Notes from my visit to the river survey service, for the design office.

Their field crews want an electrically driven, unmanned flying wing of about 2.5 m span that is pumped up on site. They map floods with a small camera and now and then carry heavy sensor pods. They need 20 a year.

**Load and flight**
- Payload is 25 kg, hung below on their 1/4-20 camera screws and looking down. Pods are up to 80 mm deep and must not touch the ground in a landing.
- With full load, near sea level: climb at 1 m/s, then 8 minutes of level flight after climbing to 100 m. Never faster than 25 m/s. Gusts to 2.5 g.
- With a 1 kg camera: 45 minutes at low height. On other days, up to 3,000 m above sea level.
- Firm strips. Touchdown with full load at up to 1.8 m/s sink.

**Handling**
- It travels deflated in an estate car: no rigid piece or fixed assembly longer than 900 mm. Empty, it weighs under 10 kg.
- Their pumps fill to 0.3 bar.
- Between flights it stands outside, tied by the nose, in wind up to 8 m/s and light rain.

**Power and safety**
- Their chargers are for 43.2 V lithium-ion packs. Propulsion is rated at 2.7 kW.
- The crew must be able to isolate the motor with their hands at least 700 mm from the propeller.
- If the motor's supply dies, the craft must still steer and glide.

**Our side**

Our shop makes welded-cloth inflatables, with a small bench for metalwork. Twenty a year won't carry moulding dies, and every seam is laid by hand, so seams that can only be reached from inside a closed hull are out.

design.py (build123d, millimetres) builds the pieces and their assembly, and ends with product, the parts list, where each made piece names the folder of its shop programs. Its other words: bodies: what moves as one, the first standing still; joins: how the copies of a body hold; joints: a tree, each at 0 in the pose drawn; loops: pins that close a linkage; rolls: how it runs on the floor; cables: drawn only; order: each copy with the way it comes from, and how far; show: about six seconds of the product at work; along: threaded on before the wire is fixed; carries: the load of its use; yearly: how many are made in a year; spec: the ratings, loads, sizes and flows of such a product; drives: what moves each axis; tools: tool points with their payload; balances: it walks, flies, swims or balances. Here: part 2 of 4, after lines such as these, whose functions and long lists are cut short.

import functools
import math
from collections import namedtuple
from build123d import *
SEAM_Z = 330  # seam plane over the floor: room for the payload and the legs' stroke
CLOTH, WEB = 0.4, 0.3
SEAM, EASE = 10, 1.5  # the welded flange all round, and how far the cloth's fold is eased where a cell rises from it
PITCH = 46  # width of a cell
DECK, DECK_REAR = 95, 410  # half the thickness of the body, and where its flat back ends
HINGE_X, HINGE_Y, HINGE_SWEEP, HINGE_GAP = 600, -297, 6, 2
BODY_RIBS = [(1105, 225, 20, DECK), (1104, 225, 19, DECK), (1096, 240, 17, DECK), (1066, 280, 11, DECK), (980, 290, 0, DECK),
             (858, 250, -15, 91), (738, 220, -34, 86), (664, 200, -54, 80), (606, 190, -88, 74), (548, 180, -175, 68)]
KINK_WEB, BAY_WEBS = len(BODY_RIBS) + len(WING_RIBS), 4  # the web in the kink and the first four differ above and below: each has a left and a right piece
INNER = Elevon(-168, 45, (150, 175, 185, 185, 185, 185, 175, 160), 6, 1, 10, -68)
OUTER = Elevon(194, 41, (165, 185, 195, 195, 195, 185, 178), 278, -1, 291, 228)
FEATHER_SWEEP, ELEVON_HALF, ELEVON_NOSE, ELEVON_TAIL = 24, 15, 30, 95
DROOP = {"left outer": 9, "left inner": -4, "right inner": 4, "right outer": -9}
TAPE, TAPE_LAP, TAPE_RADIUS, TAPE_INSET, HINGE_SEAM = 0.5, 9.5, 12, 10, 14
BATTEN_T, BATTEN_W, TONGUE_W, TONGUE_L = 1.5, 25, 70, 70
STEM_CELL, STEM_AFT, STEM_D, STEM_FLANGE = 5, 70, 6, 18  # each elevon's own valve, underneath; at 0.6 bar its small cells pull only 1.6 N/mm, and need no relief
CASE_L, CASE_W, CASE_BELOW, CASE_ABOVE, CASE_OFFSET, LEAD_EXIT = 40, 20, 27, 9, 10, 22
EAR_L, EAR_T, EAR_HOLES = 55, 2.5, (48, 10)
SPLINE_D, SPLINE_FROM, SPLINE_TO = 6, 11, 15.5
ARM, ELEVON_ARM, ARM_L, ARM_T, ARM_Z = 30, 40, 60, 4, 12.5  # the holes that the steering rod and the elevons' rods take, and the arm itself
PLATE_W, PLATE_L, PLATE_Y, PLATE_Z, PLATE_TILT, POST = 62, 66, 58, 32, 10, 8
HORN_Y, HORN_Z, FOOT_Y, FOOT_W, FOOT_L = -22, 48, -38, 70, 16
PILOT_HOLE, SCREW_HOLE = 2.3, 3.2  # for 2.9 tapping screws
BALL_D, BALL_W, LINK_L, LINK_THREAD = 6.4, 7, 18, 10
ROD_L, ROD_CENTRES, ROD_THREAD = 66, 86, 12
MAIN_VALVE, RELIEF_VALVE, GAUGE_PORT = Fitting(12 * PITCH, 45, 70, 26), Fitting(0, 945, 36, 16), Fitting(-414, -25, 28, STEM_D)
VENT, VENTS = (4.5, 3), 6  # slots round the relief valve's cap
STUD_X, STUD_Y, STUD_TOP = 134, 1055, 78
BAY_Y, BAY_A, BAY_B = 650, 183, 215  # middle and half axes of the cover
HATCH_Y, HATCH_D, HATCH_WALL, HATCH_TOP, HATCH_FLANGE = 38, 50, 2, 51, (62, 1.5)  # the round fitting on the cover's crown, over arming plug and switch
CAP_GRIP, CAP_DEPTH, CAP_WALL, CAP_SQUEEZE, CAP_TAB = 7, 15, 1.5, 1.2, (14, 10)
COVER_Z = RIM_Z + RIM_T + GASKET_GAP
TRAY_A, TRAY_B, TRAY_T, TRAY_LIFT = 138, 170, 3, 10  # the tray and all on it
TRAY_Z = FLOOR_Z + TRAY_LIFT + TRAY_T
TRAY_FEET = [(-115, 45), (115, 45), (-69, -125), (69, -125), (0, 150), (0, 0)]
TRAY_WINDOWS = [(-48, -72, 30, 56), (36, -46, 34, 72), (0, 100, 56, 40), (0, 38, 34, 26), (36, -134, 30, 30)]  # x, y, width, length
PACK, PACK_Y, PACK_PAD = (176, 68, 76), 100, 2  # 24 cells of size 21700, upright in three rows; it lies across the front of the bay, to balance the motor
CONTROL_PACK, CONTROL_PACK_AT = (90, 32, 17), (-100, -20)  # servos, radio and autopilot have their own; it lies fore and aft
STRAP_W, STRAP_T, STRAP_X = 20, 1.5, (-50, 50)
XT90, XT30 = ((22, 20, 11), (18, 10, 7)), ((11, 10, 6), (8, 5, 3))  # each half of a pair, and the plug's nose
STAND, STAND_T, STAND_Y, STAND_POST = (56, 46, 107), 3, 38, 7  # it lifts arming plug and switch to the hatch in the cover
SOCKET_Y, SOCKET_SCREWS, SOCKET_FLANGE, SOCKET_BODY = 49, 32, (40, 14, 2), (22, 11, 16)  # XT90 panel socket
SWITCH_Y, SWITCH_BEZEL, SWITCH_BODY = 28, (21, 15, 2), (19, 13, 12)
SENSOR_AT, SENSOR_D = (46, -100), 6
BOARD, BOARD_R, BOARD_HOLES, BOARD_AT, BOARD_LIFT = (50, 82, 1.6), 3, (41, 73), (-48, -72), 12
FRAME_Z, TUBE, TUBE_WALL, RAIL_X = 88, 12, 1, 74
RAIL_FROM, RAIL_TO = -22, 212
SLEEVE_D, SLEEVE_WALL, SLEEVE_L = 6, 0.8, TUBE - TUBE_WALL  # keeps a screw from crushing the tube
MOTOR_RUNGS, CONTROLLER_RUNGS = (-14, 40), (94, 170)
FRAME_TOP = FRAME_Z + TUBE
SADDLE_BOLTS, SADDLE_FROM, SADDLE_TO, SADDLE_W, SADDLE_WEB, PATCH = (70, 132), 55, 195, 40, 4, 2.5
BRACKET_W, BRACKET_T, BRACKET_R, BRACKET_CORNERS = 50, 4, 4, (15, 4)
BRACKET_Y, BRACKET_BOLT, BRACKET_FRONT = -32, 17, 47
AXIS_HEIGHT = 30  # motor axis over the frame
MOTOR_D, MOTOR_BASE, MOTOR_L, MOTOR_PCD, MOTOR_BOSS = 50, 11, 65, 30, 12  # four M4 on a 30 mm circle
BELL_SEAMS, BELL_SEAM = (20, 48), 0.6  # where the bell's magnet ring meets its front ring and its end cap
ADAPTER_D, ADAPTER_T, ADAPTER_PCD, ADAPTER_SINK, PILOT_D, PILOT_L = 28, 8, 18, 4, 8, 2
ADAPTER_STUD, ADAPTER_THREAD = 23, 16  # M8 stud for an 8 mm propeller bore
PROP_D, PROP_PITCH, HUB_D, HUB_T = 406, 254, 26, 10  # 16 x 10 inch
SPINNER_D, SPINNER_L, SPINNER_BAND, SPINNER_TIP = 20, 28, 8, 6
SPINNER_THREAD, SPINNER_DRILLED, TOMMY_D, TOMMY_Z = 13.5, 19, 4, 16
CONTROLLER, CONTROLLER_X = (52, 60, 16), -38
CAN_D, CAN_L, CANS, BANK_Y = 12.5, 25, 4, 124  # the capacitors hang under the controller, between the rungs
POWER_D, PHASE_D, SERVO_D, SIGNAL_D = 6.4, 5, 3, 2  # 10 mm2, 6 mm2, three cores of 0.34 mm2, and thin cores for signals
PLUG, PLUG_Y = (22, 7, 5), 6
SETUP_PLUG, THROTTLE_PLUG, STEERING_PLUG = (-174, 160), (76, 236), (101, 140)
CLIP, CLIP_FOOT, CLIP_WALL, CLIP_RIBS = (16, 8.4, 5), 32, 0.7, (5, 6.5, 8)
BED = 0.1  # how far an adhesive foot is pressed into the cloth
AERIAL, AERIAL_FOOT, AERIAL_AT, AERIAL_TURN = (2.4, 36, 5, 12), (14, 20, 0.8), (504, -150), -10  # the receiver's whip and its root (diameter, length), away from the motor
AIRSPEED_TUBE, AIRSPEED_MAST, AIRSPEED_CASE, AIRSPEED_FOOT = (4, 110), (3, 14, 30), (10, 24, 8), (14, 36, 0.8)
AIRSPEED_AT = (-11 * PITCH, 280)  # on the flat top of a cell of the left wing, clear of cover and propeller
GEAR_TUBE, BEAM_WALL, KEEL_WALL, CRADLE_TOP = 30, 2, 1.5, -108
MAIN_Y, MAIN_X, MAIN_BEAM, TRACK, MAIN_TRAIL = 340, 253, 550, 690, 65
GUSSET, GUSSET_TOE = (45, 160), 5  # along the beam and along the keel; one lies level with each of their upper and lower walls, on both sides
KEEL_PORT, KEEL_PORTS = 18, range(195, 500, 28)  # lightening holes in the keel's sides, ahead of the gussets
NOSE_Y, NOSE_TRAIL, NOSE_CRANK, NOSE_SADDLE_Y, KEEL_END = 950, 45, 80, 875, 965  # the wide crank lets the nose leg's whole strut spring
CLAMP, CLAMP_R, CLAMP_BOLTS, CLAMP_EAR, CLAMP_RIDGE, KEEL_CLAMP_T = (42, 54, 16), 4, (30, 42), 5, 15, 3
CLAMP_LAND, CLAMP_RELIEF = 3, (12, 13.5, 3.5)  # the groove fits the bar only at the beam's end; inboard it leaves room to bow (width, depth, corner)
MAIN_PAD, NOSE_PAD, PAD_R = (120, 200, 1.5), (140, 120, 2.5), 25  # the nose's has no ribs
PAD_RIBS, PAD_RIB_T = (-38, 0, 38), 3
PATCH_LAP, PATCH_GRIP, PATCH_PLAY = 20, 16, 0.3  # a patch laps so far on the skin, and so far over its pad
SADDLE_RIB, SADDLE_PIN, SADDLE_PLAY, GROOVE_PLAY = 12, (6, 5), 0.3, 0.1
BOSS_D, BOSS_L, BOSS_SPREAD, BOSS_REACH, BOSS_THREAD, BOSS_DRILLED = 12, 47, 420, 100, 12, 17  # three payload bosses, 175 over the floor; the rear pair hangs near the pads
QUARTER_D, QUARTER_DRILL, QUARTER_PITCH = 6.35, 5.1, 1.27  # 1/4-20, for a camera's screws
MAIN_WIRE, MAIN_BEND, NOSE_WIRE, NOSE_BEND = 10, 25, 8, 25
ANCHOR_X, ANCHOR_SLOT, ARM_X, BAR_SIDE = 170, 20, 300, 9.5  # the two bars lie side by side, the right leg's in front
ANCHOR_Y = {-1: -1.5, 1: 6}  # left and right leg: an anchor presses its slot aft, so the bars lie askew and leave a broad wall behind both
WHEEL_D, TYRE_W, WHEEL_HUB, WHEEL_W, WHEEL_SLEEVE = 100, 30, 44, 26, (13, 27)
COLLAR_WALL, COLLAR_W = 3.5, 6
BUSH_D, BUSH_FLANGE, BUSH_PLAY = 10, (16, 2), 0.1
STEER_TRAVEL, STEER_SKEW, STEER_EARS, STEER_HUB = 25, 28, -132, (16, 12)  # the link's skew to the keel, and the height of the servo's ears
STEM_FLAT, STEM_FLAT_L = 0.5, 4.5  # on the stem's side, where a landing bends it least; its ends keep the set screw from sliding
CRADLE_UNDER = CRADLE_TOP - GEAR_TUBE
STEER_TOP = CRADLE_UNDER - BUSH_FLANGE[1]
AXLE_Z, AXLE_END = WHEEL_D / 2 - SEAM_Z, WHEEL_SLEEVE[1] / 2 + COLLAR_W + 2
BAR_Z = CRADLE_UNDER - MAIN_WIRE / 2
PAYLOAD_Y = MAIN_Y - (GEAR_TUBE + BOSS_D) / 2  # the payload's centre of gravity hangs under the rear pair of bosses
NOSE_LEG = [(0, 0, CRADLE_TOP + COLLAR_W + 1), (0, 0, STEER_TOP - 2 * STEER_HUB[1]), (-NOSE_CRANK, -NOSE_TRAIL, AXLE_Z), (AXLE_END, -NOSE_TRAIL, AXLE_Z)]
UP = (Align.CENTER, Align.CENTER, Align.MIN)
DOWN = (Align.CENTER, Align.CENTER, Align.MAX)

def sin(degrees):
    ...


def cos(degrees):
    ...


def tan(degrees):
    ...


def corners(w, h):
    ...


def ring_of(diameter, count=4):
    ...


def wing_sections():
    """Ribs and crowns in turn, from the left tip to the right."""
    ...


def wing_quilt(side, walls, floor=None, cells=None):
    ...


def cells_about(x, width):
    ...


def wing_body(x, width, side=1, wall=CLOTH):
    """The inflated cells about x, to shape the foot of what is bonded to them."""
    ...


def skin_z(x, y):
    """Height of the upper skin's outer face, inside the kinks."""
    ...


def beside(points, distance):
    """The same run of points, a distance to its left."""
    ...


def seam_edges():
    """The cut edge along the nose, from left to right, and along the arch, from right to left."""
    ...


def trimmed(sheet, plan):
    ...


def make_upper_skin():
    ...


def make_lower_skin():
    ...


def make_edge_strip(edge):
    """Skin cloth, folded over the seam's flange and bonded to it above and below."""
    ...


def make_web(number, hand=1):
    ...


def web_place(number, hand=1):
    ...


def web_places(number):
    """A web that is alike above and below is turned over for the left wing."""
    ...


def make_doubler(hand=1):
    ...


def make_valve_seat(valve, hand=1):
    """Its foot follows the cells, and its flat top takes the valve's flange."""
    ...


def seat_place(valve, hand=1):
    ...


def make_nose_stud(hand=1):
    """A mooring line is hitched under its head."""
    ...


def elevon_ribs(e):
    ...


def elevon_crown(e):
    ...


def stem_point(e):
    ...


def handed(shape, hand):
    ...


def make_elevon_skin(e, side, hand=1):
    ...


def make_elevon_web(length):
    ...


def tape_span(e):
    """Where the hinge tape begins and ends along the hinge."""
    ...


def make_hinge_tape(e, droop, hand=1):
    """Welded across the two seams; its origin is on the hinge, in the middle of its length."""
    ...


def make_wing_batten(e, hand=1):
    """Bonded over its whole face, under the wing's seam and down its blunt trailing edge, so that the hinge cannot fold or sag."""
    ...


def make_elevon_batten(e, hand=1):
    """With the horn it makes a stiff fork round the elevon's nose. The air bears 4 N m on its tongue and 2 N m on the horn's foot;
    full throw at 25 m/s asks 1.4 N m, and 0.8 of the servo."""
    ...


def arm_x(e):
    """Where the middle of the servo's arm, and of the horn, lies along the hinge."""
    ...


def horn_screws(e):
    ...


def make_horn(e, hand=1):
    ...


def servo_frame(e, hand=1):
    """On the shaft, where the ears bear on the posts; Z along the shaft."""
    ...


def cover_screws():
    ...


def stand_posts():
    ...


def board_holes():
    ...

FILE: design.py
def make_tray():
    with BuildPart() as part:
        with BuildSketch():
            Ellipse(TRAY_A, TRAY_B)
            with Locations(*TRAY_FEET, *board_holes(), *stand_posts()):
                Circle(1.7, mode=Mode.SUBTRACT)
            with Locations(*((x, PACK_Y + way * (PACK[1] + STRAP_T) / 2) for x in STRAP_X for way in (-1, 1))):
                SlotOverall(STRAP_W + 5, 4, mode=Mode.SUBTRACT)
            with Locations(*((CONTROL_PACK_AT[0] + way * (CONTROL_PACK[1] + STRAP_T) / 2, CONTROL_PACK_AT[1]) for way in (-1, 1))):
                SlotOverall(STRAP_W + 5, 4, rotation=90, mode=Mode.SUBTRACT)
            with Locations(SENSOR_AT):
                Circle(8, mode=Mode.SUBTRACT)
            for x, y, *size in TRAY_WINDOWS:
                with Locations((x, y)):
                    RectangleRounded(*size, 8, mode=Mode.SUBTRACT)
        extrude(amount=TRAY_T)
    return part.part


def make_tray_foot():
    with BuildPart() as part:
        with BuildSketch(Plane.XZ):
            Polygon((0, 0), (14, 0), (14, 2), (7, 4), (6, TRAY_LIFT), (2, TRAY_LIFT), (2, TRAY_LIFT - 7), (0, TRAY_LIFT - 7), align=None)
        revolve(axis=Axis.Z)
    return part.part


def make_pack_pad():
    with BuildPart() as part:
        with BuildSketch():
            RectangleRounded(PACK[0], PACK[1] - 5, 5)
        extrude(amount=PACK_PAD)
    return part.part


def make_servo_board():
    with BuildPart() as part:
        with BuildSketch():
            RectangleRounded(*BOARD[:2], BOARD_R)
            with Locations(*corners(*BOARD_HOLES)):
                Circle(1.6, mode=Mode.SUBTRACT)
        extrude(amount=BOARD[2])
    return part.part


# ================================================================ Motor frame
def square_tube(size, wall, start, end, holes=(), sleeved=()):
    """Along X, with upright holes (x, diameter) through both walls; the sleeved ones are wider in the upper wall."""
    with BuildPart() as part:
        with BuildSketch(Plane.YZ.offset(start)):
            Rectangle(size, size)
            Rectangle(size - 2 * wall, size - 2 * wall, mode=Mode.SUBTRACT)
        extrude(amount=end - start)
        for x, d in (*holes, *sleeved):
            with Locations((x, 0)):
                Hole(d / 2)
        for x, _ in sleeved:
            with Locations((x, 0)):
                Cylinder(SLEEVE_D / 2 + 0.1, size, align=UP, mode=Mode.SUBTRACT)
    return part.part


RUNG_END = RAIL_X - TUBE / 2
RAIL_HOLES = [(y, 4.5) for y in SADDLE_BOLTS]
MOTOR_RUNG_HOLES = [(way * BRACKET_BOLT, 4.5) for way in (-1, 1)]
CONTROLLER_RUNG_HOLES = [(CONTROLLER_X, 3.4)]


def make_rail():
    return square_tube(TUBE, TUBE_WALL, RAIL_FROM, RAIL_TO, sleeved=RAIL_HOLES)


def make_motor_rung():
    return square_tube(TUBE, TUBE_WALL, -RUNG_END, RUNG_END, sleeved=MOTOR_RUNG_HOLES)


def make_controller_rung():
    return square_tube(TUBE, TUBE_WALL, -RUNG_END, RUNG_END, sleeved=CONTROLLER_RUNG_HOLES)


def make_crush_sleeve():
    with BuildPart() as part:
        Cylinder(SLEEVE_D / 2, SLEEVE_L, align=DOWN)
        Hole(SLEEVE_D / 2 - SLEEVE_WALL)
    return part.part


def patch(x, y, z, size, side, thickness=PATCH, radius=12):
    """A thin foot that follows the skin about (x, y), seen from height z."""
    body = Pos(-x, -y, -z) * wing_body(x, size[0], side)
    with BuildPart() as part:
        with BuildSketch():
            RectangleRounded(*size, radius)
        extrude(amount=DECK - SEAM * 2, both=True)
        add(Pos(0, 0, side * thickness) * body, mode=Mode.INTERSECT)
    return part.part, body


def make_frame_saddle(hand=1):
    middle, start = (SADDLE_FROM + SADDLE_TO) / 2, SADDLE_BOLTS[0] - 6
    foot, body = patch(RAIL_X, middle, FRAME_Z, (SADDLE_W, SADDLE_TO - SADDLE_FROM), 1)
    with BuildPart() as part:
        with Locations((0, (start + SADDLE_TO - 5) / 2 - middle)):
            Box(SADDLE_WEB, SADDLE_TO - 5 - start, DECK / 2, align=DOWN)
        with Locations(*((0, y - middle) for y in SADDLE_BOLTS)):
            Box(TUBE, TUBE, DECK / 2, align=DOWN)
        add(foot)
        add(body, mode=Mode.SUBTRACT)
        with Locations(*((0, y - middle) for y in SADDLE_BOLTS)):
            Cylinder(2.5, 10, align=DOWN, mode=Mode.SUBTRACT)  # for M4 heat-set inserts
    return handed(part.part, hand)


def make_motor_bracket():
    """Its origin is on the frame, under the face that the motor bears on."""
    with BuildPart() as part:
        with BuildSketch(Plane.YZ) as angle:
            foot, top = BRACKET_FRONT - BRACKET_Y, AXIS_HEIGHT + BRACKET_W / 2
            Polygon((0, 0), (foot, 0), (foot, BRACKET_T), (BRACKET_T, BRACKET_T), (BRACKET_T, top), (0, top), align=None)
            fillet(angle.vertices().sort_by_distance((BRACKET_T, BRACKET_T))[0], BRACKET_R)
            fillet(angle.vertices().sort_by_distance((0, 0))[0], BRACKET_R + BRACKET_T)
        extrude(amount=BRACKET_W / 2, both=True)
        fillet(part.edges().filter_by(Axis.Y).group_by(Axis.Z)[-1], BRACKET_CORNERS[0])
        fillet(part.edges().filter_by(Axis.Z).group_by(Axis.Y)[-1], BRACKET_CORNERS[1])
        with Locations(*((x, y - BRACKET_Y) for x, _ in MOTOR_RUNG_HOLES for y in MOTOR_RUNGS)):
            Hole(2.25)
        with BuildSketch(Plane.XZ):
            with Locations((0, AXIS_HEIGHT)):
                Circle(MOTOR_BOSS / 2 + 0.2)
                with Locations(*ring_of(MOTOR_PCD)):
                    Circle(2.25)
        extrude(amount=-BRACKET_T, mode=Mode.SUBTRACT)
    return part.part


def make_prop_adapter():
    with BuildPart() as part:
        with BuildSketch(Plane.XZ):
            r, end = ADAPTER_D / 2, ADAPTER_T + ADAPTER_STUD
            Polygon((PILOT_D / 2 + 0.01, 0), (r - 0.5, 0), (r, 0.5), (r, ADAPTER_T - 0.5), (r - 0.5, ADAPTER_T), (4, ADAPTER_T), (4, end - 1), (3, end),
                    (0, end), (0, PILOT_L + 1), (PILOT_D / 2 + 0.01, PILOT_L + 1), align=None)
        revolve(axis=Axis.Z)
        with Locations(*((x, y, ADAPTER_T) for x, y in ring_of(ADAPTER_PCD))):
            CounterBoreHole(1.7, 3, ADAPTER_SINK)
    return part.part


def make_spinner():
    """The propeller's nut, drawn tight by a bar through its cross hole."""
    with BuildPart() as part:
        with BuildSketch(Plane.XZ):
            with BuildLine():
                band, tip = (SPINNER_D / 2, SPINNER_BAND), (SPINNER_TIP / 2, SPINNER_L)
                Polyline(band, (SPINNER_D / 2, 0), (4, 0), (4, SPINNER_THREAD), (3.4, SPINNER_THREAD), (3.4, SPINNER_DRILLED), (0, SPINNER_DRILLED + 3.4 / tan(59)), (0, SPINNER_L), tip)
                TangentArc(band, tip, tangent=(0, 1))
            make_face()
        revolve(axis=Axis.Z)
        with Locations(Pos(0, 0, TOMMY_Z) * Rot(0, 90, 0)):
            Cylinder(TOMMY_D / 2, SPINNER_D, mode=Mode.SUBTRACT)
    return part.part


# ================================================================ Landing gear
KEEL_START = MAIN_Y + GEAR_TUBE / 2
KEEL_L = KEEL_END - KEEL_START
ANCHORS = [(-hand * ANCHOR_X, y, hand) for hand, y in ANCHOR_Y.items()]
LAND_X = MAIN_X + (CLAMP[0] - CLAMP_LAND) / 2
PIN_X = CLAMP_BOLTS[0] / 2  # each saddle's pin, from its middle
BEAM_HOLES = [(hand * (MAIN_X - PIN_X), SADDLE_PIN[0] + 0.2) for hand in (-1, 1)]
BOSS_AT = [*((hand * BOSS_SPREAD / 2, PAYLOAD_Y) for hand in (-1, 1)), (0, MAIN_Y + BOSS_REACH)]
KEEL_HOLES = [(y - KEEL_START, d) for y, d in ((BOSS_AT[2][1], BOSS_D + 0.1), (NOSE_SADDLE_Y - PIN_X, SADDLE_PIN[0] + 0.2), (NOSE_Y, BUSH_D + 0.1))]
Pad = namedtuple("Pad", "x y size t")
MAIN_SEAT, NOSE_SEAT = (Pad(x, y, size[:2], size[2]) for x, y, size in ((MAIN_X, MAIN_Y, MAIN_PAD), (0, NOSE_SADDLE_Y, NOSE_PAD)))
# The steering servo hangs from the nose saddle, shaft down; its arm and the nose leg's make a parallelogram.
STEER_SERVO = Pos(ROD_CENTRES * sin(STEER_SKEW), NOSE_Y - ROD_CENTRES * cos(STEER_SKEW), STEER_EARS) * Rot(0, 180, 0)


def bar_point(hand, x):
    """The middle of a torsion bar, seen from above; x counts toward its own wheel."""
    return hand * x, ANCHOR_Y[hand] + (hand * BAR_SIDE - ANCHOR_Y[hand]) * (x + ANCHOR_X) / (LAND_X + ANCHOR_X)


def anchor_slots():
    """The two centres of each slot in the beam's lower wall."""
    return [[Vector(bar_point(hand, x - ANCHOR_X)) for x in (0, ANCHOR_SLOT)] for hand in ANCHOR_Y]


def make_main_beam():
    """A leg's bent end rises through a slot in the lower wall and lodges in a hole in the upper one, where a collar keeps it."""
    with BuildPart() as part:
        add(square_tube(GEAR_TUBE, BEAM_WALL, -MAIN_BEAM / 2, MAIN_BEAM / 2, BEAM_HOLES))
        with Locations(*((x, y) for x, y, _ in ANCHORS)):
            Hole(MAIN_WIRE / 2 + GROOVE_PLAY)
        with BuildSketch():
            for start, end in anchor_slots():
                SlotCenterPoint((start + end) / 2, end, MAIN_WIRE + 2 * GROOVE_PLAY)
        extrude(amount=-GEAR_TUBE, mode=Mode.SUBTRACT)
    return part.part


def make_keel():
    with BuildPart() as part:
        add(square_tube(GEAR_TUBE, KEEL_WALL, 0, KEEL_L, KEEL_HOLES))
        with Locations(Plane.XZ), Locations(*((x, 0) for x in KEEL_PORTS)):
            Hole(KEEL_PORT / 2)
    return part.part


def make_gusset():
    """It spreads the keel's walls into the beam's; its corner is cut away for their own weld."""
    (w, length), toe = GUSSET, GUSSET_TOE
    with BuildPart() as part:
        with BuildSketch():
            Polygon((toe, 0), (w, 0), (w, toe), (toe, length), (0, length), (0, toe), align=None)
        extrude(amount=KEEL_WALL / 2, both=True)
    return part.part


def make_payload_boss():
    """Two are welded behind the main beam and one through the keel, so that a load hangs on three points and can look down."""
    r, drill = QUARTER_D / 2, QUARTER_DRILL / 2
    return turned((r, 0), (BOSS_D / 2, 0), (BOSS_D / 2, BOSS_L), (0, BOSS_L), (0, BOSS_DRILLED + drill / tan(59)), (drill, BOSS_DRILLED), (drill, BOSS_THREAD), (r, BOSS_THREAD))


def gear_saddle(pad, turn=0, more=()):
    """A pad on the belly, with two forks that straddle the tube and a pin that enters it. Its origin is on the tube's top.
    The clamp bears on the inserts in the forks' ends, so that the screws' preload stays in the metal."""
    foot, body = patch(pad.x, pad.y, CRADLE_TOP, pad.size, -1, pad.t, PAD_R)
    with BuildPart() as part:
        with Locations(Rot(0, 0, turn)):
            with Locations((-PIN_X, 0, -GEAR_TUBE), (PIN_X, 0, -GEAR_TUBE)):
                Box(SADDLE_RIB, CLAMP[1], GEAR_TUBE + DECK / 2, align=UP)
            Box(2 * CLAMP[0], GEAR_TUBE + 2 * SADDLE_PLAY, GEAR_TUBE, align=DOWN, mode=Mode.SUBTRACT)
            with Locations((-PIN_X, 0)):
                Cone(SADDLE_PIN[0] / 2 - 0.5, SADDLE_PIN[0] / 2, SADDLE_PIN[1], align=DOWN)
            with Locations(*((u, v, -GEAR_TUBE) for u, v in corners(*CLAMP_BOLTS))):
                Cylinder(2.5, 10, align=UP, mode=Mode.SUBTRACT)  # for M4 heat-set inserts of the slim kind, which take a 5 mm hole
        add([foot, *more])
        add(body, mode=Mode.SUBTRACT)
    return part.part


def make_main_saddle(hand=1):
    """Three ribs, tied to the forks by two cross walls, spread the load along the webs."""
    reach, clear = MAIN_PAD[1] / 2 - PATCH_GRIP - PAD_R / 3, 2
    with BuildPart() as grid:
        for x in PAD_RIBS:
            rear, front = (-skin_z(MAIN_X + x, MAIN_Y + y) - CRADLE_TOP - 2 * MAIN_SEAT.t for y in (-reach, reach))
            with BuildSketch(Plane.YZ.offset(x)):
                Polygon((-reach, DECK / 2), (-reach, rear), (-CLAMP[1] / 2, clear), (CLAMP[1] / 2, clear), (reach, front), (reach, DECK / 2), align=None)
            extrude(amount=PAD_RIB_T / 2, both=True)
        with Locations(*((0, way * CLAMP_BOLTS[1] / 2, clear) for way in (-1, 1))):
            Box(PAD_RIBS[-1] - PAD_RIBS[0], PAD_RIB_T, DECK / 2 - clear, align=UP)
    return handed(gear_saddle(MAIN_SEAT, more=grid.solids()), hand)


def make_nose_saddle():
    post_y = (CASE_L + POST + 0.6) / 2
    with BuildPart() as posts:
        with Locations(Pos(0, -NOSE_SADDLE_Y, -CRADLE_TOP) * STEER_SERVO * Pos(0, -CASE_OFFSET, 0)):
            with Locations((0, -post_y), (0, post_y)):
                Box(CASE_W, POST, DECK / 2, align=DOWN)
            with Locations(*corners(*EAR_HOLES[::-1])):
                Cylinder(PILOT_HOLE / 2, POST + 4, align=DOWN, mode=Mode.SUBTRACT)
            with Locations((0, -post_y)):
                Box(SERVO_D + 1, 2 * POST, LEAD_EXIT + SERVO_D, align=DOWN, mode=Mode.SUBTRACT)  # open at the post's end: the servo slides in with its lead on
    return gear_saddle(NOSE_SEAT, 90, posts.solids())


def pad_plan(pad, margin, window=None):
    """A pad's outline, wider by the margin; with a window, a ring that reaches in to that second margin."""
    with BuildSketch() as plan:
        with Locations((pad.x, pad.y)):
            RectangleRounded(*(v + 2 * margin for v in pad.size), PAD_R + margin)
            if window is not None:
                RectangleRounded(*(v + 2 * window for v in pad.size), PAD_R + window, mode=Mode.SUBTRACT)
    return plan.sketch


def pad_cloth(pad, walls, floor=None):
    return wing_quilt(-1, walls, floor, cells_about(pad.x, pad.size[0] + 2 * PATCH_LAP))


def make_gear_patch(pad, hand=1):
    """A ring of the skins' cloth, welded to the belly round a pad and lapped over its rim: the pad sits in a pocket that it cannot leave."""
    skin, foot = CLOTH, CLOTH + pad.t
    with BuildPart() as part:
        add(trimmed(pad_cloth(pad, [skin, foot + CLOTH]), pad_plan(pad, PATCH_LAP, -PATCH_GRIP)))
        add(trimmed(pad_cloth(pad, [skin + CLOTH, 2 * foot]), pad_plan(pad, PATCH_LAP + 1, PATCH_PLAY + CLOTH)), mode=Mode.SUBTRACT)
        add(trimmed(pad_cloth(pad, [-skin, foot]), pad_plan(pad, PATCH_PLAY)), mode=Mode.SUBTRACT)
    return handed(part.part, hand)


def clamp_plate(thickness):
    with BuildPart() as part:
        with BuildSketch():
            RectangleRounded(*CLAMP[:2], CLAMP_R)
        extrude(amount=-thickness)
        with Locations(*corners(*CLAMP_BOLTS)):
            Hole(2.25)
    return part.part


def make_leg_clamp():
    """It shuts the beam into the saddle; the leg's torsion bar turns and bows in its groove."""
    with BuildPart() as part:
        add(clamp_plate(CLAMP_EAR))
        with Locations((0, BAR_SIDE)):
            Box(CLAMP[0], CLAMP_RIDGE, CLAMP[2], align=DOWN)
            Box(CLAMP[0], MAIN_WIRE + 2 * GROOVE_PLAY, MAIN_WIRE + GROOVE_PLAY, align=DOWN, mode=Mode.SUBTRACT)
        width, depth, corner = CLAMP_RELIEF
        with BuildSketch():
            with Locations((-CLAMP[0] / 2, BAR_SIDE)):
                RectangleRounded(2 * (CLAMP[0] - CLAMP_LAND), width, corner)
        extrude(amount=-depth, mode=Mode.SUBTRACT)
    return part.part


def make_keel_clamp():
    return clamp_plate(KEEL_CLAMP_T)


def bent_leg(points, d, radius):
    with BuildPart() as part:
        with BuildLine() as path:
            FilletPolyline(*points, radius=radius)
        with BuildSketch(Plane(points[0])):
            Circle(d / 2)
        sweep(path=path.line)
    return part.part


def main_leg_points(hand):
    bar = [(-ANCHOR_X, CRADLE_TOP + COLLAR_W + 2), (-ANCHOR_X, BAR_Z), (ARM_X, BAR_Z)]
    return [*((*bar_point(hand, x), z) for x, z in bar), *((hand * x, -MAIN_TRAIL, AXLE_Z) for x in (ARM_X, TRACK / 2 + AXLE_END))]


def make_main_leg(hand=1):
    """Oil-tempered spring wire: anchor, torsion bar, trailing arm and axle."""
    return bent_leg(main_leg_points(hand), MAIN_WIRE, MAIN_BEND)


STEM_FLAT_BOX = [(-NOSE_WIRE, -NOSE_WIRE / 2, STEER_TOP - (STEER_HUB[1] + STEM_FLAT_L) / 2), (STEM_FLAT - NOSE_WIRE / 2, NOSE_WIRE / 2, STEER_TOP - (STEER_HUB[1] - STEM_FLAT_L) / 2)]


def make_nose_leg():
    """Spring wire: stem, with a flat for the steering arm's screw, swept strut and axle."""
    with BuildPart() as part:
        add(bent_leg(NOSE_LEG, NOSE_WIRE, NOSE_BEND))
        low, high = map(Vector, STEM_FLAT_BOX)
        with Locations((low + high) / 2):
            Box(*(high - low), mode=Mode.SUBTRACT)
    return part.part


def make_steering_bush():
    """Bonded through the keel; the steering arm bears on its flange."""
    r, bore, (flange, t) = BUSH_D / 2, (NOSE_WIRE + BUSH_PLAY) / 2, BUSH_FLANGE
    return turned((bore, -t), (flange / 2, -t), (flange / 2, 0), (r, 0), (r, GEAR_TUBE - 0.5), (r - 0.5, GEAR_TUBE), (bore, GEAR_TUBE))


def make_pushrod():
    with BuildPart() as part:
        Cylinder(1.5, ROD_L)
        chamfer(part.edges().filter_by(GeomType.CIRCLE), 0.3)
    return part.part


# ================================================================ Bought parts
def turned(*points):
    with BuildPart() as part:
        with BuildSketch(Plane.XZ):
            Polygon(*points, align=None)
        revolve(axis=Axis.Z)
    return part.part


def make_screw(d, length, button=False):
    """ISO 4762 cap screw or ISO 7380 button head."""
    r, head = {3: (2.85, 1.65), 4: (3.8, 2.2)}[d] if button else {3: (2.75, 3), 4: (3.5, 4)}[d]
    top = [(r, 0.3), (0.8 * r, 0.7 * head), (0.5 * r, head)] if button else [(r, head - 0.3), (r - 0.3, head)]
    with BuildPart() as part:
        add(turned((0, -length), (d / 2 - 0.4, -length), (d / 2, 0.4 - length), (d / 2, 0), (r, 0), *top, (0, head)))
        with BuildSketch(Plane.XY.offset(head)):
            RegularPolygon(({3: 2, 4: 2.5} if button else {3: 2.5, 4: 3})[d] / 2, 6, major_radius=False)
        extrude(amount=-0.55 * head, mode=Mode.SUBTRACT)
    return part.part


def make_tapping_screw():
    with BuildPart() as part:
        add(turned((0, -9.5), (0.3, -9.5), (1.45, -7.2), (1.45, 0), (2.75, 0), (2.75, 1.4), (1.8, 2.4), (0, 2.4)))
        with PolarLocations(0, 2, angular_range=180), Locations((0, 0, 2.4)):
            Box(3, 0.6, 1.3, align=DOWN, mode=Mode.SUBTRACT)
    return part.part


def make_nut(d, locking=True):
    flats, body, total = {3: (5.5, 2.4, 4), 4: (7, 3.2, 5)}[d]
    with BuildPart() as part:
        with BuildSketch():
            RegularPolygon(flats / 2, 6, major_radius=False)
        extrude(amount=body)
        if locking:
            Cylinder(0.47 * flats, total, align=UP)
        Hole(d / 2)
    return part.part


def make_sleeve(bore, outside, start, end):
    return turned((bore / 2, start), (outside / 2, start), (outside / 2, end), (bore / 2, end))


def make_standoff():
    with BuildPart() as part:
        with BuildSketch():
            RegularPolygon(2.75, 6, major_radius=False)
        extrude(amount=BOARD_LIFT)
        Hole(1.5)
    return part.part


def make_case(size, radius=3):
    with BuildPart() as part:
        with BuildSketch():
            RectangleRounded(*size[:2], radius)
        extrude(amount=size[2])
        chamfer(part.edges().group_by(Axis.Z)[-1], 1)
    return part.part


def make_servo_case():
    with BuildPart() as part:
        with BuildSketch(Plane((0, -CASE_OFFSET, -CASE_BELOW))):
            RectangleRounded(CASE_W, CASE_L, 1.5)
        extrude(amount=CASE_BELOW + CASE_ABOVE)
        with BuildSketch(Plane((0, -CASE_OFFSET, 0))):
            RectangleRounded(CASE_W - 1, EAR_L, 2)
            with Locations(*corners(*EAR_HOLES[::-1])):
                Circle(1.6, mode=Mode.SUBTRACT)
        extrude(amount=EAR_T)
        Cylinder(7, SPLINE_FROM, align=UP)
        Cylinder(SPLINE_D / 2 + 0.03, SPLINE_FROM, align=UP, mode=Mode.SUBTRACT)
    return part.part


def make_servo_output():
    return turned((0, 0.05), (SPLINE_D / 2, 0.05), (SPLINE_D / 2, SPLINE_TO), (1.5, SPLINE_TO), (1.5, SPLINE_TO - 8), (0, SPLINE_TO - 8))


def make_servo_arm():
    with BuildPart() as part:
        with BuildSketch(Plane.XY.offset(ARM_Z)):
            Circle(6.5)
            with Locations((0, ARM_L)):
                Circle(3)
            make_hull()
            with Locations((0, 0), *((0, y) for y in range(ARM - 10, ARM_L + 1, 10))):
                Circle(1.55, mode=Mode.SUBTRACT)
        extrude(amount=ARM_T)
        Cylinder(SPLINE_D / 2, SPLINE_TO, align=UP, mode=Mode.SUBTRACT)
    return part.part


def make_steering_arm():
    """Z points down from the bush; its lever lies along Y, level with the servo's arm."""
    with BuildPart() as part:
        Cylinder(STEER_HUB[0] / 2, STEER_HUB[1], align=UP)
        with BuildSketch(Plane.XY.offset(STEER_TOP - STEER_EARS + ARM_Z)):
            Circle(STEER_HUB[0] / 2 - 1)
            with Locations((0, ARM)):
                Circle(4)
            make_hull()
        extrude(amount=ARM_T)
        Hole(NOSE_WIRE / 2 + 0.02)
        with Locations((0, ARM)):
            Hole(1.55)
        with Locations(STEER_SCREW):
            Cylinder(2, STEER_HUB[0], align=UP, mode=Mode.SUBTRACT)
    return part.part


def make_link_ball():
    with BuildPart() as part:
        Sphere(BALL_D / 2)
        Cylinder(2.1, BALL_W)
        Hole(1.55)
    return part.part


def make_link_eye():
    """The nylon half of a ball link; its shank runs along Y."""
    with BuildPart() as part:
        Cylinder(4.5, 3.6)
        with Locations(Pos(0, 4, 0) * Rot(-90, 0, 0)):
            Cone(1.7, 2.75, 4, align=UP)
        with Locations(Pos(0, LINK_L, 0) * Rot(-90, 0, 0)):
            Cylinder(2.75, LINK_L - 8, align=DOWN)
            Cylinder(1.5, LINK_THREAD, align=DOWN, mode=Mode.SUBTRACT)
        Sphere(BALL_D / 2 + 0.02, mode=Mode.SUBTRACT)
    return part.part


def make_valve(valve):
    """Body with its check flap, shut."""
    r, flange = valve.bore / 2, 0.34 * valve.d
    return turned((0, -8), (r - 2, -8), (r - 2, -14), (r, -14), (r, 0), (flange, 0), (flange, 2), (r + 1, 2), (r + 1, 8), (r - 2, 8), (r - 2, -6), (0, -6))


def make_valve_cap(valve):
    with BuildPart() as part:
        with Locations((0, 0, 2)):
            Cylinder(0.31 * valve.d, 7 + valve.d / 8, align=UP)
        fillet(part.edges().group_by(Axis.Z)[-1], valve.d / 8)
        Cylinder(valve.bore / 2 + 1, 8, align=UP, mode=Mode.SUBTRACT)
    return part.part


def make_relief_cap():
    """A guard, open all round: its slots pass 80 mm2."""
    with BuildPart() as part:
        add(make_valve_cap(RELIEF_VALVE))
        Cylinder(RELIEF_VALVE.bore / 2 - 1, 9 + VENT[1], align=UP, mode=Mode.SUBTRACT)
        with Locations((0, 0, 8.5)), PolarLocations(RELIEF_VALVE.bore / 2 + 2, VENTS):
            Box(8, *VENT, align=UP, mode=Mode.SUBTRACT)
    return part.part


def make_stem_valve(curved=True):
    """A check valve with its stopper; on an elevon its soft flange follows the cell."""
    r, crown = STEM_D / 2, INNER.pitch ** 2 / (8 * (elevon_crown(INNER) - ELEVON_HALF)) + CLOTH
    with BuildPart() as part:
        add(turned((0, -3 * curved), (STEM_FLANGE / 2, -3 * curved), (STEM_FLANGE / 2, 1), (r + 1, 2), (r + 1, 6), (r + 2, 6), (r + 2, 8), (0, 8)))
        if curved:
            with Locations(Pos(0, 0, -crown) * Rot(90, 0, 0)):
                Cylinder(crown, 2 * STEM_FLANGE, mode=Mode.SUBTRACT)
        Cylinder(r, 8, align=DOWN)
    return part.part


def make_motor_stator():
    """Base, bearing tube and wound stack of the outrunner; Z points aft."""
    with BuildPart() as part:
        r = MOTOR_D / 2
        add(turned((4.03, -2), (MOTOR_BOSS / 2, -2), (MOTOR_BOSS / 2, 0), (r - 4, 0), (r, 4), (r, MOTOR_BASE), (r - 6, MOTOR_BASE), (r - 6, MOTOR_L - 12),
                   (8, MOTOR_L - 12), (8, MOTOR_L - 7.05), (4.03, MOTOR_L - 7.05)))
        with Locations(*ring_of(MOTOR_PCD)):
            Cylinder(2, 8, align=UP, mode=Mode.SUBTRACT)
        with Locations((0, 0, MOTOR_BASE)), PolarLocations(r, 6):  # cooling air enters here
            Box(10, 12, 4, align=DOWN, mode=Mode.SUBTRACT)
    return part.part


def make_motor_rotor():
    """Bell with its magnets and shaft, vented at the rear."""
    with BuildPart() as part:
        r = MOTOR_D / 2
        add(turned((0, -4), (5.5, -4), (5.5, -2.05), (4, -2.05), (4, MOTOR_L - 7), (r - 5.5, MOTOR_L - 7), (r - 5.5, MOTOR_BASE + 1), (r, MOTOR_BASE + 1),
                   (r, MOTOR_L - 6), (ADAPTER_D / 2 + 1, MOTOR_L), (PILOT_D / 2, MOTOR_L), (PILOT_D / 2, MOTOR_L + PILOT_L), (0, MOTOR_L + PILOT_L)))
        for z in BELL_SEAMS:
            add(turned((r - BELL_SEAM, z), (r + BELL_SEAM, z - 2 * BELL_SEAM), (r + BELL_SEAM, z + 2 * BELL_SEAM)), mode=Mode.SUBTRACT)
        with Locations((0, 0, MOTOR_L)):
            with Locations(*ring_of(ADAPTER_PCD)):
                Cylinder(1.5, 7, align=DOWN, mode=Mode.SUBTRACT)
            with Locations(*ring_of(38, 6)):
                Cylinder(4, 8, align=DOWN, mode=Mode.SUBTRACT)
    return part.part


def make_propeller():
    with BuildPart() as part:
        for share, chord, thick in ((0.04, 13, 6), (0.2, 24, 5), (0.45, 33, 3.6), (0.7, 29, 2.6), (0.9, 19, 1.8), (1, 8, 1.2)):
            r = share * PROP_D / 2
            twist = min(math.degrees(math.atan(PROP_PITCH / (2 * math.pi * r))), 10 + 100 * share)
            with BuildSketch(Plane(Rot(-twist, 0, 0) * Plane.YZ.offset(r).location)):
                with BuildLine():
                    nose, tail = (chord / 2, 0), (-chord / 2, 0)
                    Bezier(nose, (chord / 2, -0.9 * thick), (0, -0.9 * thick), tail)
                    Bezier(tail, (0, 0.3 * thick), (chord / 2, 0.5 * thick), nose)
                make_face()
        blade = loft()
        add(Rot(0, 0, 180) * blade)
        Cylinder(HUB_D / 2, HUB_T)
        Hole(4.03)
    return part.part


def make_controller():
    w, length, h = CONTROLLER
    reach = CONTROLLER_RUNGS[1] - CONTROLLER_RUNGS[0]
    with BuildPart() as part:
        add(make_case(CONTROLLER))
        with BuildSketch():
            RectangleRounded(w - 20, reach + 10, 3)
            with Locations((0, -reach / 2), (0, reach / 2)):
                Circle(1.7, mode=Mode.SUBTRACT)
        extrude(amount=2)
        with Locations((0, 0, h)), GridLocations(5, 1, 9, 1):
            Box(2.5, length, 3, align=DOWN, mode=Mode.SUBTRACT)
    return part.part


def make_capacitor_bank():
    """Four cans on a strip of board, which is taped under the controller."""
    with BuildPart() as part:
        Box(CANS * (CAN_D + 0.5), CAN_L + 2, 1.5, align=DOWN)
        with Locations(Pos(0, 0, -1 - CAN_D / 2) * Rot(90, 0, 0)), GridLocations(CAN_D + 0.5, 1, CANS, 1):
            Cylinder(CAN_D / 2, CAN_L)
    return part.part

def make_rain_cap():
    """Its origin is on the hatch's top; its skirt is stretched over the collar."""
    bore, roof = (HATCH_D - CAP_SQUEEZE) / 2, CAP_DEPTH - CAP_GRIP
    with BuildPart() as part:
        with Locations((0, 0, -CAP_GRIP)):
            Cylinder(bore + CAP_WALL, CAP_DEPTH + CAP_WALL, align=UP)
        fillet(part.edges().group_by(Axis.Z)[-1], 2 * CAP_WALL)
        with BuildSketch(Plane((0, -bore, 0))):
            RectangleRounded(CAP_TAB[0], 2 * CAP_TAB[1], 5)
        extrude(amount=CAP_WALL)
        with Locations((0, 0, roof)):
            Cylinder(bore, CAP_DEPTH, align=DOWN, mode=Mode.SUBTRACT)
    return part.part


def make_arming_socket():
    """XT90 panel socket; its body and solder cups pass through the panel."""
    with BuildPart() as part:
        with BuildSketch():
            SlotOverall(*SOCKET_FLANGE[:2])
            with Locations((-SOCKET_SCREWS / 2, 0), (SOCKET_SCREWS / 2, 0)):
                Circle(SCREW_HOLE / 2, mode=Mode.SUBTRACT)
        extrude(amount=SOCKET_FLANGE[2])
        Box(*SOCKET_BODY, align=DOWN)
        with Locations((-5.5, 0, -SOCKET_BODY[2]), (5.5, 0, -SOCKET_BODY[2])):
            Cylinder(3.3, 5, align=DOWN)
        with Locations((0, 0, SOCKET_FLANGE[2])):
            Box(*XT90[1][::2], XT90[1][1], align=DOWN, mode=Mode.SUBTRACT)
    return part.part


def make_arming_plug():
    with BuildPart() as part:
        Box(*XT90[1][::2], XT90[1][1], align=DOWN)
        add(make_case((*XT90[0][::2], XT90[0][1]), 2))
    return part.part


def make_switch():
    """Rocker switch; two barbs catch under the panel."""
    w, depth, h = SWITCH_BODY
    with BuildPart() as part:
        add(make_case(SWITCH_BEZEL, 1.5))
        Box(w, depth, h, align=DOWN)
        with BuildSketch(Plane.XZ):
            Polygon((-8, 1), (8, 1), (8, 5), (0, 3), (-8, 3), align=None)
            Polygon((-w / 2 - 0.6, -STAND_T), (-w / 2, -STAND_T - 4), (w / 2, -STAND_T - 4), (w / 2 + 0.6, -STAND_T), align=None)
        extrude(amount=5, both=True)
        with Locations((-3.5, 0, -h), (3.5, 0, -h)):
            Box(0.8, 4.8, 6, align=DOWN)
    return part.part


def make_plug(kind, socket=False):
    """Its origin is under the face where the halves meet; the plug's nose points aft, into the socket."""
    size, nose = kind
    with BuildPart() as part:
        with Locations((0, (-1 if socket else 1) * size[1] / 2)):
            add(make_case(size, 2))
        with Locations((0, -nose[1] / 2, size[2] / 2 - 0.5)):
            Box(*nose, mode=Mode.SUBTRACT if socket else Mode.ADD)
    return part.part


def make_lead_clip(size, foot=0):
    """It snaps open to take its leads."""
    with BuildPart() as part:
        with BuildSketch(Plane.YZ) as loop:
            Rectangle(*size[1:], align=(Align.CENTER, Align.MIN))
            fillet(loop.vertices().group_by(Axis.Y)[-1], 1.5)
            with Locations((0, size[2] / 2)):
                RectangleRounded(size[1] - 2 * CLIP_WALL, size[2] - 2 * CLIP_WALL, 1, mode=Mode.SUBTRACT)
        extrude(amount=size[0] / 2, both=True)
        if foot:
            with BuildSketch():
                RectangleRounded(foot, size[1], 3)
            extrude(amount=CLIP_WALL)
    return part.part


def make_aerial():
    """A whip along X, on a root with an adhesive foot."""
    d, length, root_d, root_l = AERIAL
    with BuildPart() as part:
        with BuildSketch():
            RectangleRounded(*AERIAL_FOOT[:2], 3)
        extrude(amount=AERIAL_FOOT[2])
        add(make_case((root_l, root_d, root_d), 1.5))
        with Locations(Pos(0, 0, root_d / 2) * Rot(0, 85, 0)):
            Cylinder(d / 2, length, align=UP)
    return part.part


def make_airspeed_sensor():
    """A pitot-static tube along Y; its mast lifts it out of the slow air next to the skin."""
    (d, length), (_, depth, high) = AIRSPEED_TUBE, AIRSPEED_MAST
    with BuildPart() as part:
        with BuildSketch():
            RectangleRounded(*AIRSPEED_FOOT[:2], 3)
        extrude(amount=AIRSPEED_FOOT[2])
        add(make_case(AIRSPEED_CASE, 2))
        Box(*AIRSPEED_MAST, align=UP)
        add(Pos(0, -depth / 2 - 2, high) * Rot(-90, 0, 0) * turned((0, 0), (d / 2, 0), (d / 2, length), (0.8, length), (0.8, length - 10), (0, length - 10)))
    return part.part


def make_pressure_sensor():
    return turned((0, -6), (SENSOR_D / 2, -6), (SENSOR_D / 2, 0), (11, 0), (11, 1.5), (6, 1.5), (6, 8), (0, 8))


def make_strap(pack, pad=0):
    with BuildPart() as part:
        with BuildSketch(Plane.YZ):
            high = pack[2] + pad + TRAY_T
            with Locations((0, high / 2)):
                RectangleRounded(pack[1] + 2 * STRAP_T, high + 2 * STRAP_T, STRAP_T)
                Rectangle(pack[1], high, mode=Mode.SUBTRACT)
        extrude(amount=STRAP_W / 2, both=True)
    return part.part


def make_wheel_sleeve(axle):
    """The inner rings of the wheel's two ball bearings, with their spacer; the collars hold it."""
    return make_sleeve(axle + 0.05, WHEEL_SLEEVE[0], -WHEEL_SLEEVE[1] / 2, WHEEL_SLEEVE[1] / 2)


def make_wheel_hub():
    bore, r, w = WHEEL_SLEEVE[0] / 2 + 0.05, WHEEL_HUB / 2, WHEEL_W / 2
    half = [(bore, w), (10, w), (11, 3), (r - 2, 3), (r - 2, w), (r + 3, w), (r + 3, w - 2), (r, w - 2)]
    return turned(*half, *((x, -z) for x, z in half[::-1]))


def make_tyre():
    with BuildPart() as part:
        with BuildSketch(Plane.XZ) as tread:
            r, seat = WHEEL_HUB / 2, WHEEL_W / 2 - 2
            half = [(r, seat), (r + 3, seat), (r + 6, TYRE_W / 2), (WHEEL_D / 2, TYRE_W / 2)]
            Polygon(*((x, -z) for x, z in half), *half[::-1], align=None)
            fillet(tread.vertices().group_by(Axis.X)[-1], 12)
        revolve(axis=Axis.Z)
    return part.part


def make_collar(axle):
    with BuildPart() as part:
        add(make_sleeve(axle + 0.04, axle + 2 * COLLAR_WALL, -COLLAR_W / 2, COLLAR_W / 2))
        with Locations(Rot(0, 90, 0)):
            Cylinder(1.5, axle + COLLAR_WALL, align=UP, mode=Mode.SUBTRACT)
    return part.part


def make_set_screw(d):
    """ISO 4026, one millimetre longer than thick."""
    with BuildPart() as part:
        add(turned((0, -d - 1), (d / 2 - 0.4, -d - 1), (d / 2, -d - 0.6), (d / 2, 0), (0, 0)))
        with BuildSketch():
            RegularPolygon(d / 4, 6, major_radius=False)
        extrude(amount=-d / 2, mode=Mode.SUBTRACT)
    return part.part


# ================================================================ Places
WING = Pos(0, 0, SEAM_Z)
BAY = WING * Pos(0, BAY_Y, 0)
TRAY = BAY * Pos(0, 0, TRAY_Z)
FRAME = WING * Pos(0, 0, FRAME_TOP)
MOTOR = FRAME * Pos(0, BRACKET_Y, AXIS_HEIGHT) * Rot(90, 0, 0)
PROP_SEAT = MOTOR_L + ADAPTER_T
FLIP, ALONG, BEDDED = Rot(180, 0, 0), Rot(0, 0, 90), Pos(0, 0, -BED)
SADDLES = [WING * Pos(x, y, CRADLE_TOP) for x, y in ((-MAIN_X, MAIN_Y), (MAIN_X, MAIN_Y), (0, NOSE_SADDLE_Y))]
CLAMPS = [saddle * Pos(0, 0, -GEAR_TUBE) * Rot(0, 0, turn) for saddle, turn in zip(SADDLES, (180, 0, 90))]
CLAMP_SCREWS = [clamp * Pos(x, y, 0) for clamp in CLAMPS for x, y in corners(*CLAMP_BOLTS)]
WHEELS = [Pos(x, y, WHEEL_D / 2) * Rot(0, 90, 0) for x, y in ((-TRACK / 2, MAIN_Y - MAIN_TRAIL), (TRACK / 2, MAIN_Y - MAIN_TRAIL), (0, NOSE_Y - NOSE_TRAIL))]
AXLE_WAYS = (-1, 1, 1)  # the side from which each wheel is pushed on
COLLARS = [wheel * Pos(0, 0, way * (WHEEL_SLEEVE[1] + COLLAR_W) / 2) * Rot(0, 0, -90) for wheel, out in zip(WHEELS, AXLE_WAYS) for way in (-out, out)]
MAIN_COLLARS, NOSE_COLLARS = COLLARS[:4], [*COLLARS[4:], WING * Pos(0, NOSE_Y, CRADLE_TOP + COLLAR_W / 2 + BUSH_PLAY) * Rot(0, 0, 90)]
ANCHOR_COLLARS = [WING * Pos(x, MAIN_Y + y, CRADLE_TOP + COLLAR_W / 2) * Rot(0, 0, -90) for x, y, _ in ANCHORS]
GUSSETS = [WING * Pos(hand * GEAR_TUBE / 2, KEEL_START, z) * Rot(0, 90 - 90 * hand, 0) for hand in (-1, 1) for z in (CRADLE_TOP - KEEL_WALL / 2, CRADLE_UNDER + KEEL_WALL / 2)]
BOSSES = [WING * Pos(x, y, CRADLE_TOP - BOSS_L) for x, y in BOSS_AT]
ARM_TURN = Rot(0, 0, 90 - STEER_SKEW)
STEER_ARMS = [WING * STEER_SERVO * ARM_TURN, WING * Pos(0, NOSE_Y, STEER_TOP) * Rot(0, 180, 0) * ARM_TURN]
STEER_SCREW = ARM_TURN.inverse() * Pos(0, 0, STEER_HUB[1] / 2) * Rot(0, 90, 0)  # in the steering arm; Z points to the left wing
STEER_BALLS = [STEER_ARMS[0] * Pos(x, ARM, ARM_Z + ARM_T + BALL_W / 2) for x in (0, ROD_CENTRES)]
STEER_EYES = [ball * Rot(0, 0, turn) for ball, turn in zip(STEER_BALLS, (-90, 90))]
STEER_ROD = STEER_EYES[1] * Pos(0, ROD_CENTRES / 2, 0) * Rot(90, 0, 0)
CONTROL_PACK_PLACE = TRAY * Pos(*CONTROL_PACK_AT, 0) * Rot(0, 0, 90)
PANEL = TRAY * Pos(0, 0, STAND[2])
FRAME_SCREWS = [FRAME * Pos(hand * RAIL_X, y, 0) for hand in (-1, 1) for y in SADDLE_BOLTS]
BRACKET_SCREWS = [FRAME * Pos(x, y, 0) for x, _ in MOTOR_RUNG_HOLES for y in MOTOR_RUNGS]
SMALL_SCREWS = [FRAME * Pos(CONTROLLER_X, y, 0) for y in CONTROLLER_RUNGS]
COVER = BAY * Pos(0, 0, COVER_Z)
COVER_SCREWS = [COVER * Pos(x, y, 0) for x, y in cover_screws()]


def hinge_place(hand):
    return WING * Pos(hand * HINGE_X, HINGE_Y, 0) * Rot(0, 0, hand * HINGE_SWEEP)


def linkage(droop):
    """For an elevon's droop: the horn's ball and the arm's ball as (Y, Z) from the hinge, and the angles of arm and rod."""
    shaft = servo_frame(INNER).position
    y, z = HORN_Y * cos(droop) - (HORN_Z - CLOTH) * sin(droop), CLOTH + HORN_Y * sin(droop) + (HORN_Z - CLOTH) * cos(droop)
    reach = math.hypot(y - shaft.Y, z - shaft.Z)
    arm = math.degrees(math.atan2(z - shaft.Z, y - shaft.Y) - math.acos((reach ** 2 + ELEVON_ARM ** 2 - ROD_CENTRES ** 2) / (2 * reach * ELEVON_ARM))) % 360
    tip = (shaft.Y + ELEVON_ARM * cos(arm), shaft.Z + ELEVON_ARM * sin(arm))
    return (y, z), tip, arm, math.degrees(math.atan2(tip[1] - z, tip[0] - y))


Surface = namedtuple("Surface", "name e hand droop hinge flap servo arm balls eyes rod")


def surface(name):
    """Where an elevon and its linkage stand."""
    e, hand, droop = INNER if "inner" in name else OUTER, 1 if "right" in name else -1, DROOP[name]
    hinge, (horn, tip, arm, rod) = hinge_place(hand), linkage(droop)
    rod_x, shaft = hand * (arm_x(e) + e.way * (ARM_T + BALL_W) / 2), servo_frame(e, hand).position
    on = lambda x, point, angle: hinge * Pos(x, *point) * Rot(angle, 0, 0) * Rot(0, 90 * hand * e.way, 0)
    return Surface(name, e, hand, droop, hinge, hinge * Pos(0, 0, CLOTH) * Rot(droop, 0, 0) * Pos(0, 0, -CLOTH), hinge * servo_frame(e, hand),
                   on(shaft.X, (shaft.Y, shaft.Z), arm), [on(rod_x, tip, arm), on(rod_x, horn, droop)], [on(rod_x, tip, rod + 180), on(rod_x, horn, rod)],
                   on(rod_x, horn, rod) * Pos(0, ROD_CENTRES / 2, 0) * Rot(90, 0, 0))


SURFACES = LEFT_OUTER, LEFT_INNER, RIGHT_INNER, RIGHT_OUTER = [surface(name) for name in DROOP]
ELEVON_WEBS = sorted({*INNER.lengths[1:-1], *OUTER.lengths[1:-1]})


def elevon_web_places(length):
    """Each web of that length, with its elevon."""
    return [(f, f.flap * Pos(f.hand * (f.e.start + c.s / cos(FEATHER_SWEEP)), 0, 0) * Rot(0, 0, f.hand * FEATHER_SWEEP) * Plane.YZ.location * Rot(90 + 90 * f.hand, 0, 0))
            for f in SURFACES for c, own in zip(elevon_ribs(f.e)[1:-1], f.e.lengths[1:-1]) if own == length]


def tape_place(f):
    return f.hinge * Pos(f.hand * sum(tape_span(f.e)) / 2, 0, CLOTH)


def stem_place(f):
    at = stem_point(f.e)
    return f.flap * Pos(f.hand * at.X, at.Y, -elevon_crown(f.e) - CLOTH) * Rot(0, 0, f.hand * FEATHER_SWEEP) * FLIP


def horn_screw_places(f):
    return [f.flap * Pos(f.hand * x, y, -CLOTH - BATTEN_T) * FLIP for x, y in horn_screws(f.e)]


def plug_place(f):
    return f.hinge * Pos(f.hand * f.e.plug, PLUG_Y, CLOTH + TAPE)


def on_skin(x, y):
    """Lying on the upper skin, X along the span."""
    normal = Vector(skin_z(x - 1, y) - skin_z(x + 1, y), skin_z(x, y - 1) - skin_z(x, y + 1), 2)
    return WING * Plane((x, y, skin_z(x, y)), x_dir=Vector(0, 1, 0).cross(normal), z_dir=normal).location


def arch_way(hand, aside=0.0):
    """Points on the arch's strip, along the middle of the seam, outward: one at each rib and each crown, from the third rib on."""
    row = [c for c in wing_sections() if 2 * PITCH < c.s < len(BODY_RIBS) * PITCH]
    return [Vector(hand * p.X, p.Y, 2 * CLOTH) for p in beside([(c.s, c.heel) for c in row], -SEAM / 2 - 0.6 - aside)]


def clip_places(hand):
    way = arch_way(hand)
    return [WING * BEDDED * Plane(way[k], x_dir=way[k + 1] - way[k - 1], z_dir=(0, 0, 1)).location for k in (round(2 * (rib - 3)) for rib in CLIP_RIBS)]


SKIN_PLUGS = [on_skin(*SETUP_PLUG), on_skin(*THROTTLE_PLUG) * ALONG, on_skin(*STEERING_PLUG) * ALONG]
AERIAL_PLACE = on_skin(*AERIAL_AT) * BEDDED * Rot(0, 0, AERIAL_TURN)
AIRSPEED_PLACE = on_skin(*AIRSPEED_AT) * BEDDED


def copies(piece, places):
    return [place * piece for place in places]


if __name__ == "__main__":
    m3_nut, m3_insert = make_nut(3), make_sleeve(3, 4, -4, 0)
    main_valves = [seat_place(MAIN_VALVE, hand) for hand in (-1, 1)]
    servos, arms = [*(f.servo for f in SURFACES), WING * STEER_SERVO], [*(f.arm for f in SURFACES), STEER_ARMS[0]]
    balls, eyes = [ball for f in SURFACES for ball in f.balls] + STEER_BALLS, [eye for f in SURFACES for eye in f.eyes] + STEER_EYES
    assembly = Compound(children=[
        WING * make_lower_skin(),  # Lower skin-1
        WING * make_upper_skin(),  # Upper skin-1
        WING * make_edge_strip(seam_edges()[0][1:-1]),  # Nose strip-1
        WING * make_edge_strip(seam_edges()[1]),  # Arch strip-1
        web_place(1, -1) * make_web(1, -1),  # Left web 1-1
        web_place(1) * make_web(1),  # Web 1-1
        web_place(2, -1) * make_web(2, -1),  # Left web 2-1
        web_place(2) * make_web(2),  # Web 2-1
        web_place(3, -1) * make_web(3, -1),  # Left web 3-1
        web_place(3) * make_web(3),  # Web 3-1
        web_place(4, -1) * make_web(4, -1),  # Left web 4-1
        web_place(4) * make_web(4),  # Web 4-1
        *copies(make_web(5), web_places(5)),  # Web 5
        *copies(make_web(6), web_places(6)),  # Web 6
        *copies(make_web(7), web_places(7)),  # Web 7
        *copies(make_web(8), web_places(8)),  # Web 8
        *copies(make_web(9), web_places(9)),  # Web 9
        *copies(make_web(10), web_places(10)),  # Web 10
        *copies(make_web(11), web_places(11)),  # Web 11
        *copies(make_web(12), web_places(12)),  # Web 12
        *copies(make_web(13), web_places(13)),  # Web 13
        *copies(make_web(14), web_places(14)),  # Web 14
        *copies(make_web(15), web_places(15)),  # Web 15
        *copies(make_web(16), web_places(16)),  # Web 16
        *copies(make_web(17), web_places(17)),  # Web 17
        *copies(make_web(18), web_places(18)),  # Web 18
        *copies(make_web(19), web_places(19)),  # Web 19
        *copies(make_web(20), web_places(20)),  # Web 20
        *copies(make_web(21), web_places(21)),  # Web 21
        *copies(make_web(22), web_places(22)),  # Web 22
        *copies(make_web(23), web_places(23)),  # Web 23
        web_place(KINK_WEB, -1) * make_web(KINK_WEB, -1),  # Left web 24-1
        web_place(KINK_WEB) * make_web(KINK_WEB),  # Web 24-1
        *copies(make_web(25), web_places(25)),  # Web 25
        *copies(make_web(26), web_places(26)),  # Web 26
        *copies(make_web(27), web_places(27)),  # Web 27
        *copies(make_web(28), web_places(28)),  # Web 28
        *copies(make_web(29), web_places(29)),  # Web 29
        WING * make_doubler(-1),  # Left valve doubler-1
        WING * make_doubler(),  # Right valve doubler-1
        seat_place(MAIN_VALVE, -1) * make_valve_seat(MAIN_VALVE, -1),  # Left valve seat-1
        seat_place(MAIN_VALVE) * make_valve_seat(MAIN_VALVE),  # Right valve seat-1
        seat_place(RELIEF_VALVE) * make_valve_seat(RELIEF_VALVE),  # Relief valve seat-1
        seat_place(GAUGE_PORT) * make_valve_seat(GAUGE_PORT),  # Gauge seat-1
        *copies(make_valve(MAIN_VALVE), main_valves),  # Main valve
        *copies(make_valve_cap(MAIN_VALVE), main_valves),  # Main valve cap
        seat_place(RELIEF_VALVE) * make_valve(RELIEF_VALVE),  # Relief valve-1
        seat_place(RELIEF_VALVE) * make_relief_cap(),  # Relief valve cap-1
        seat_place(GAUGE_PORT) * make_stem_valve(False),  # Gauge valve-1
        WING * Pos(-STUD_X, STUD_Y, STUD_TOP) * make_nose_stud(-1),  # Left nose stud-1
        WING * Pos(STUD_X, STUD_Y, STUD_TOP) * make_nose_stud(),  # Right nose stud-1

        LEFT_OUTER.flap * make_elevon_skin(OUTER, 1, -1),  # Left outer top skin-1
        LEFT_OUTER.flap * make_elevon_skin(OUTER, -1, -1),  # Left outer under skin-1
        LEFT_INNER.flap * make_elevon_skin(INNER, 1, -1),  # Left inner top skin-1
        LEFT_INNER.flap * make_elevon_skin(INNER, -1, -1),  # Left inner under skin-1
        RIGHT_INNER.flap * make_elevon_skin(INNER, 1),  # Right inner top skin-1
        RIGHT_INNER.flap * make_elevon_skin(INNER, -1),  # Right inner under skin-1
        RIGHT_OUTER.flap * make_elevon_skin(OUTER, 1),  # Right outer top skin-1
        RIGHT_OUTER.flap * make_elevon_skin(OUTER, -1),  # Right outer under skin-1
        *copies(make_elevon_web(ELEVON_WEBS[0]), [place for _, place in elevon_web_places(ELEVON_WEBS[0])]),  # Short elevon web
        *copies(make_elevon_web(ELEVON_WEBS[1]), [place for _, place in elevon_web_places(ELEVON_WEBS[1])]),  # Middle elevon web
        *copies(make_elevon_web(ELEVON_WEBS[2]), [place for _, place in elevon_web_places(ELEVON_WEBS[2])]),  # Long elevon web
        *copies(make_stem_valve(), map(stem_place, SURFACES)),  # Elevon valve
        tape_place(LEFT_OUTER) * make_hinge_tape(OUTER, LEFT_OUTER.droop, -1),  # Left outer hinge tape-1
        tape_place(LEFT_INNER) * make_hinge_tape(INNER, LEFT_INNER.droop, -1),  # Left inner hinge tape-1
        tape_place(RIGHT_INNER) * make_hinge_tape(INNER, RIGHT_INNER.droop),  # Right inner hinge tape-1
        tape_place(RIGHT_OUTER) * make_hinge_tape(OUTER, RIGHT_OUTER.droop),  # Right outer hinge tape-1
        LEFT_OUTER.hinge * make_wing_batten(OUTER, -1),  # Left outer wing batten-1
        LEFT_INNER.hinge * make_wing_batten(INNER, -1),  # Left inner wing batten-1
        RIGHT_INNER.hinge * make_wing_batten(INNER),  # Right inner wing batten-1
        RIGHT_OUTER.hinge * make_wing_batten(OUTER),  # Right outer wing batten-1
        LEFT_OUTER.flap * make_elevon_batten(OUTER, -1),  # Left outer elevon batten-1
        LEFT_INNER.flap * make_elevon_batten(INNER, -1),  # Left inner elevon batten-1
        RIGHT_INNER.flap * make_elevon_batten(INNER),  # Right inner elevon batten-1
        RIGHT_OUTER.flap * make_elevon_batten(OUTER),  # Right outer elevon batten-1
        LEFT_OUTER.flap * make_horn(OUTER, -1),  # Left outer horn-1
        LEFT_INNER.flap * make_horn(INNER, -1),  # Left inner horn-1
        RIGHT_INNER.flap * make_horn(INNER),  # Right inner horn-1
        RIGHT_OUTER.flap * make_horn(OUTER),  # Right outer horn-1
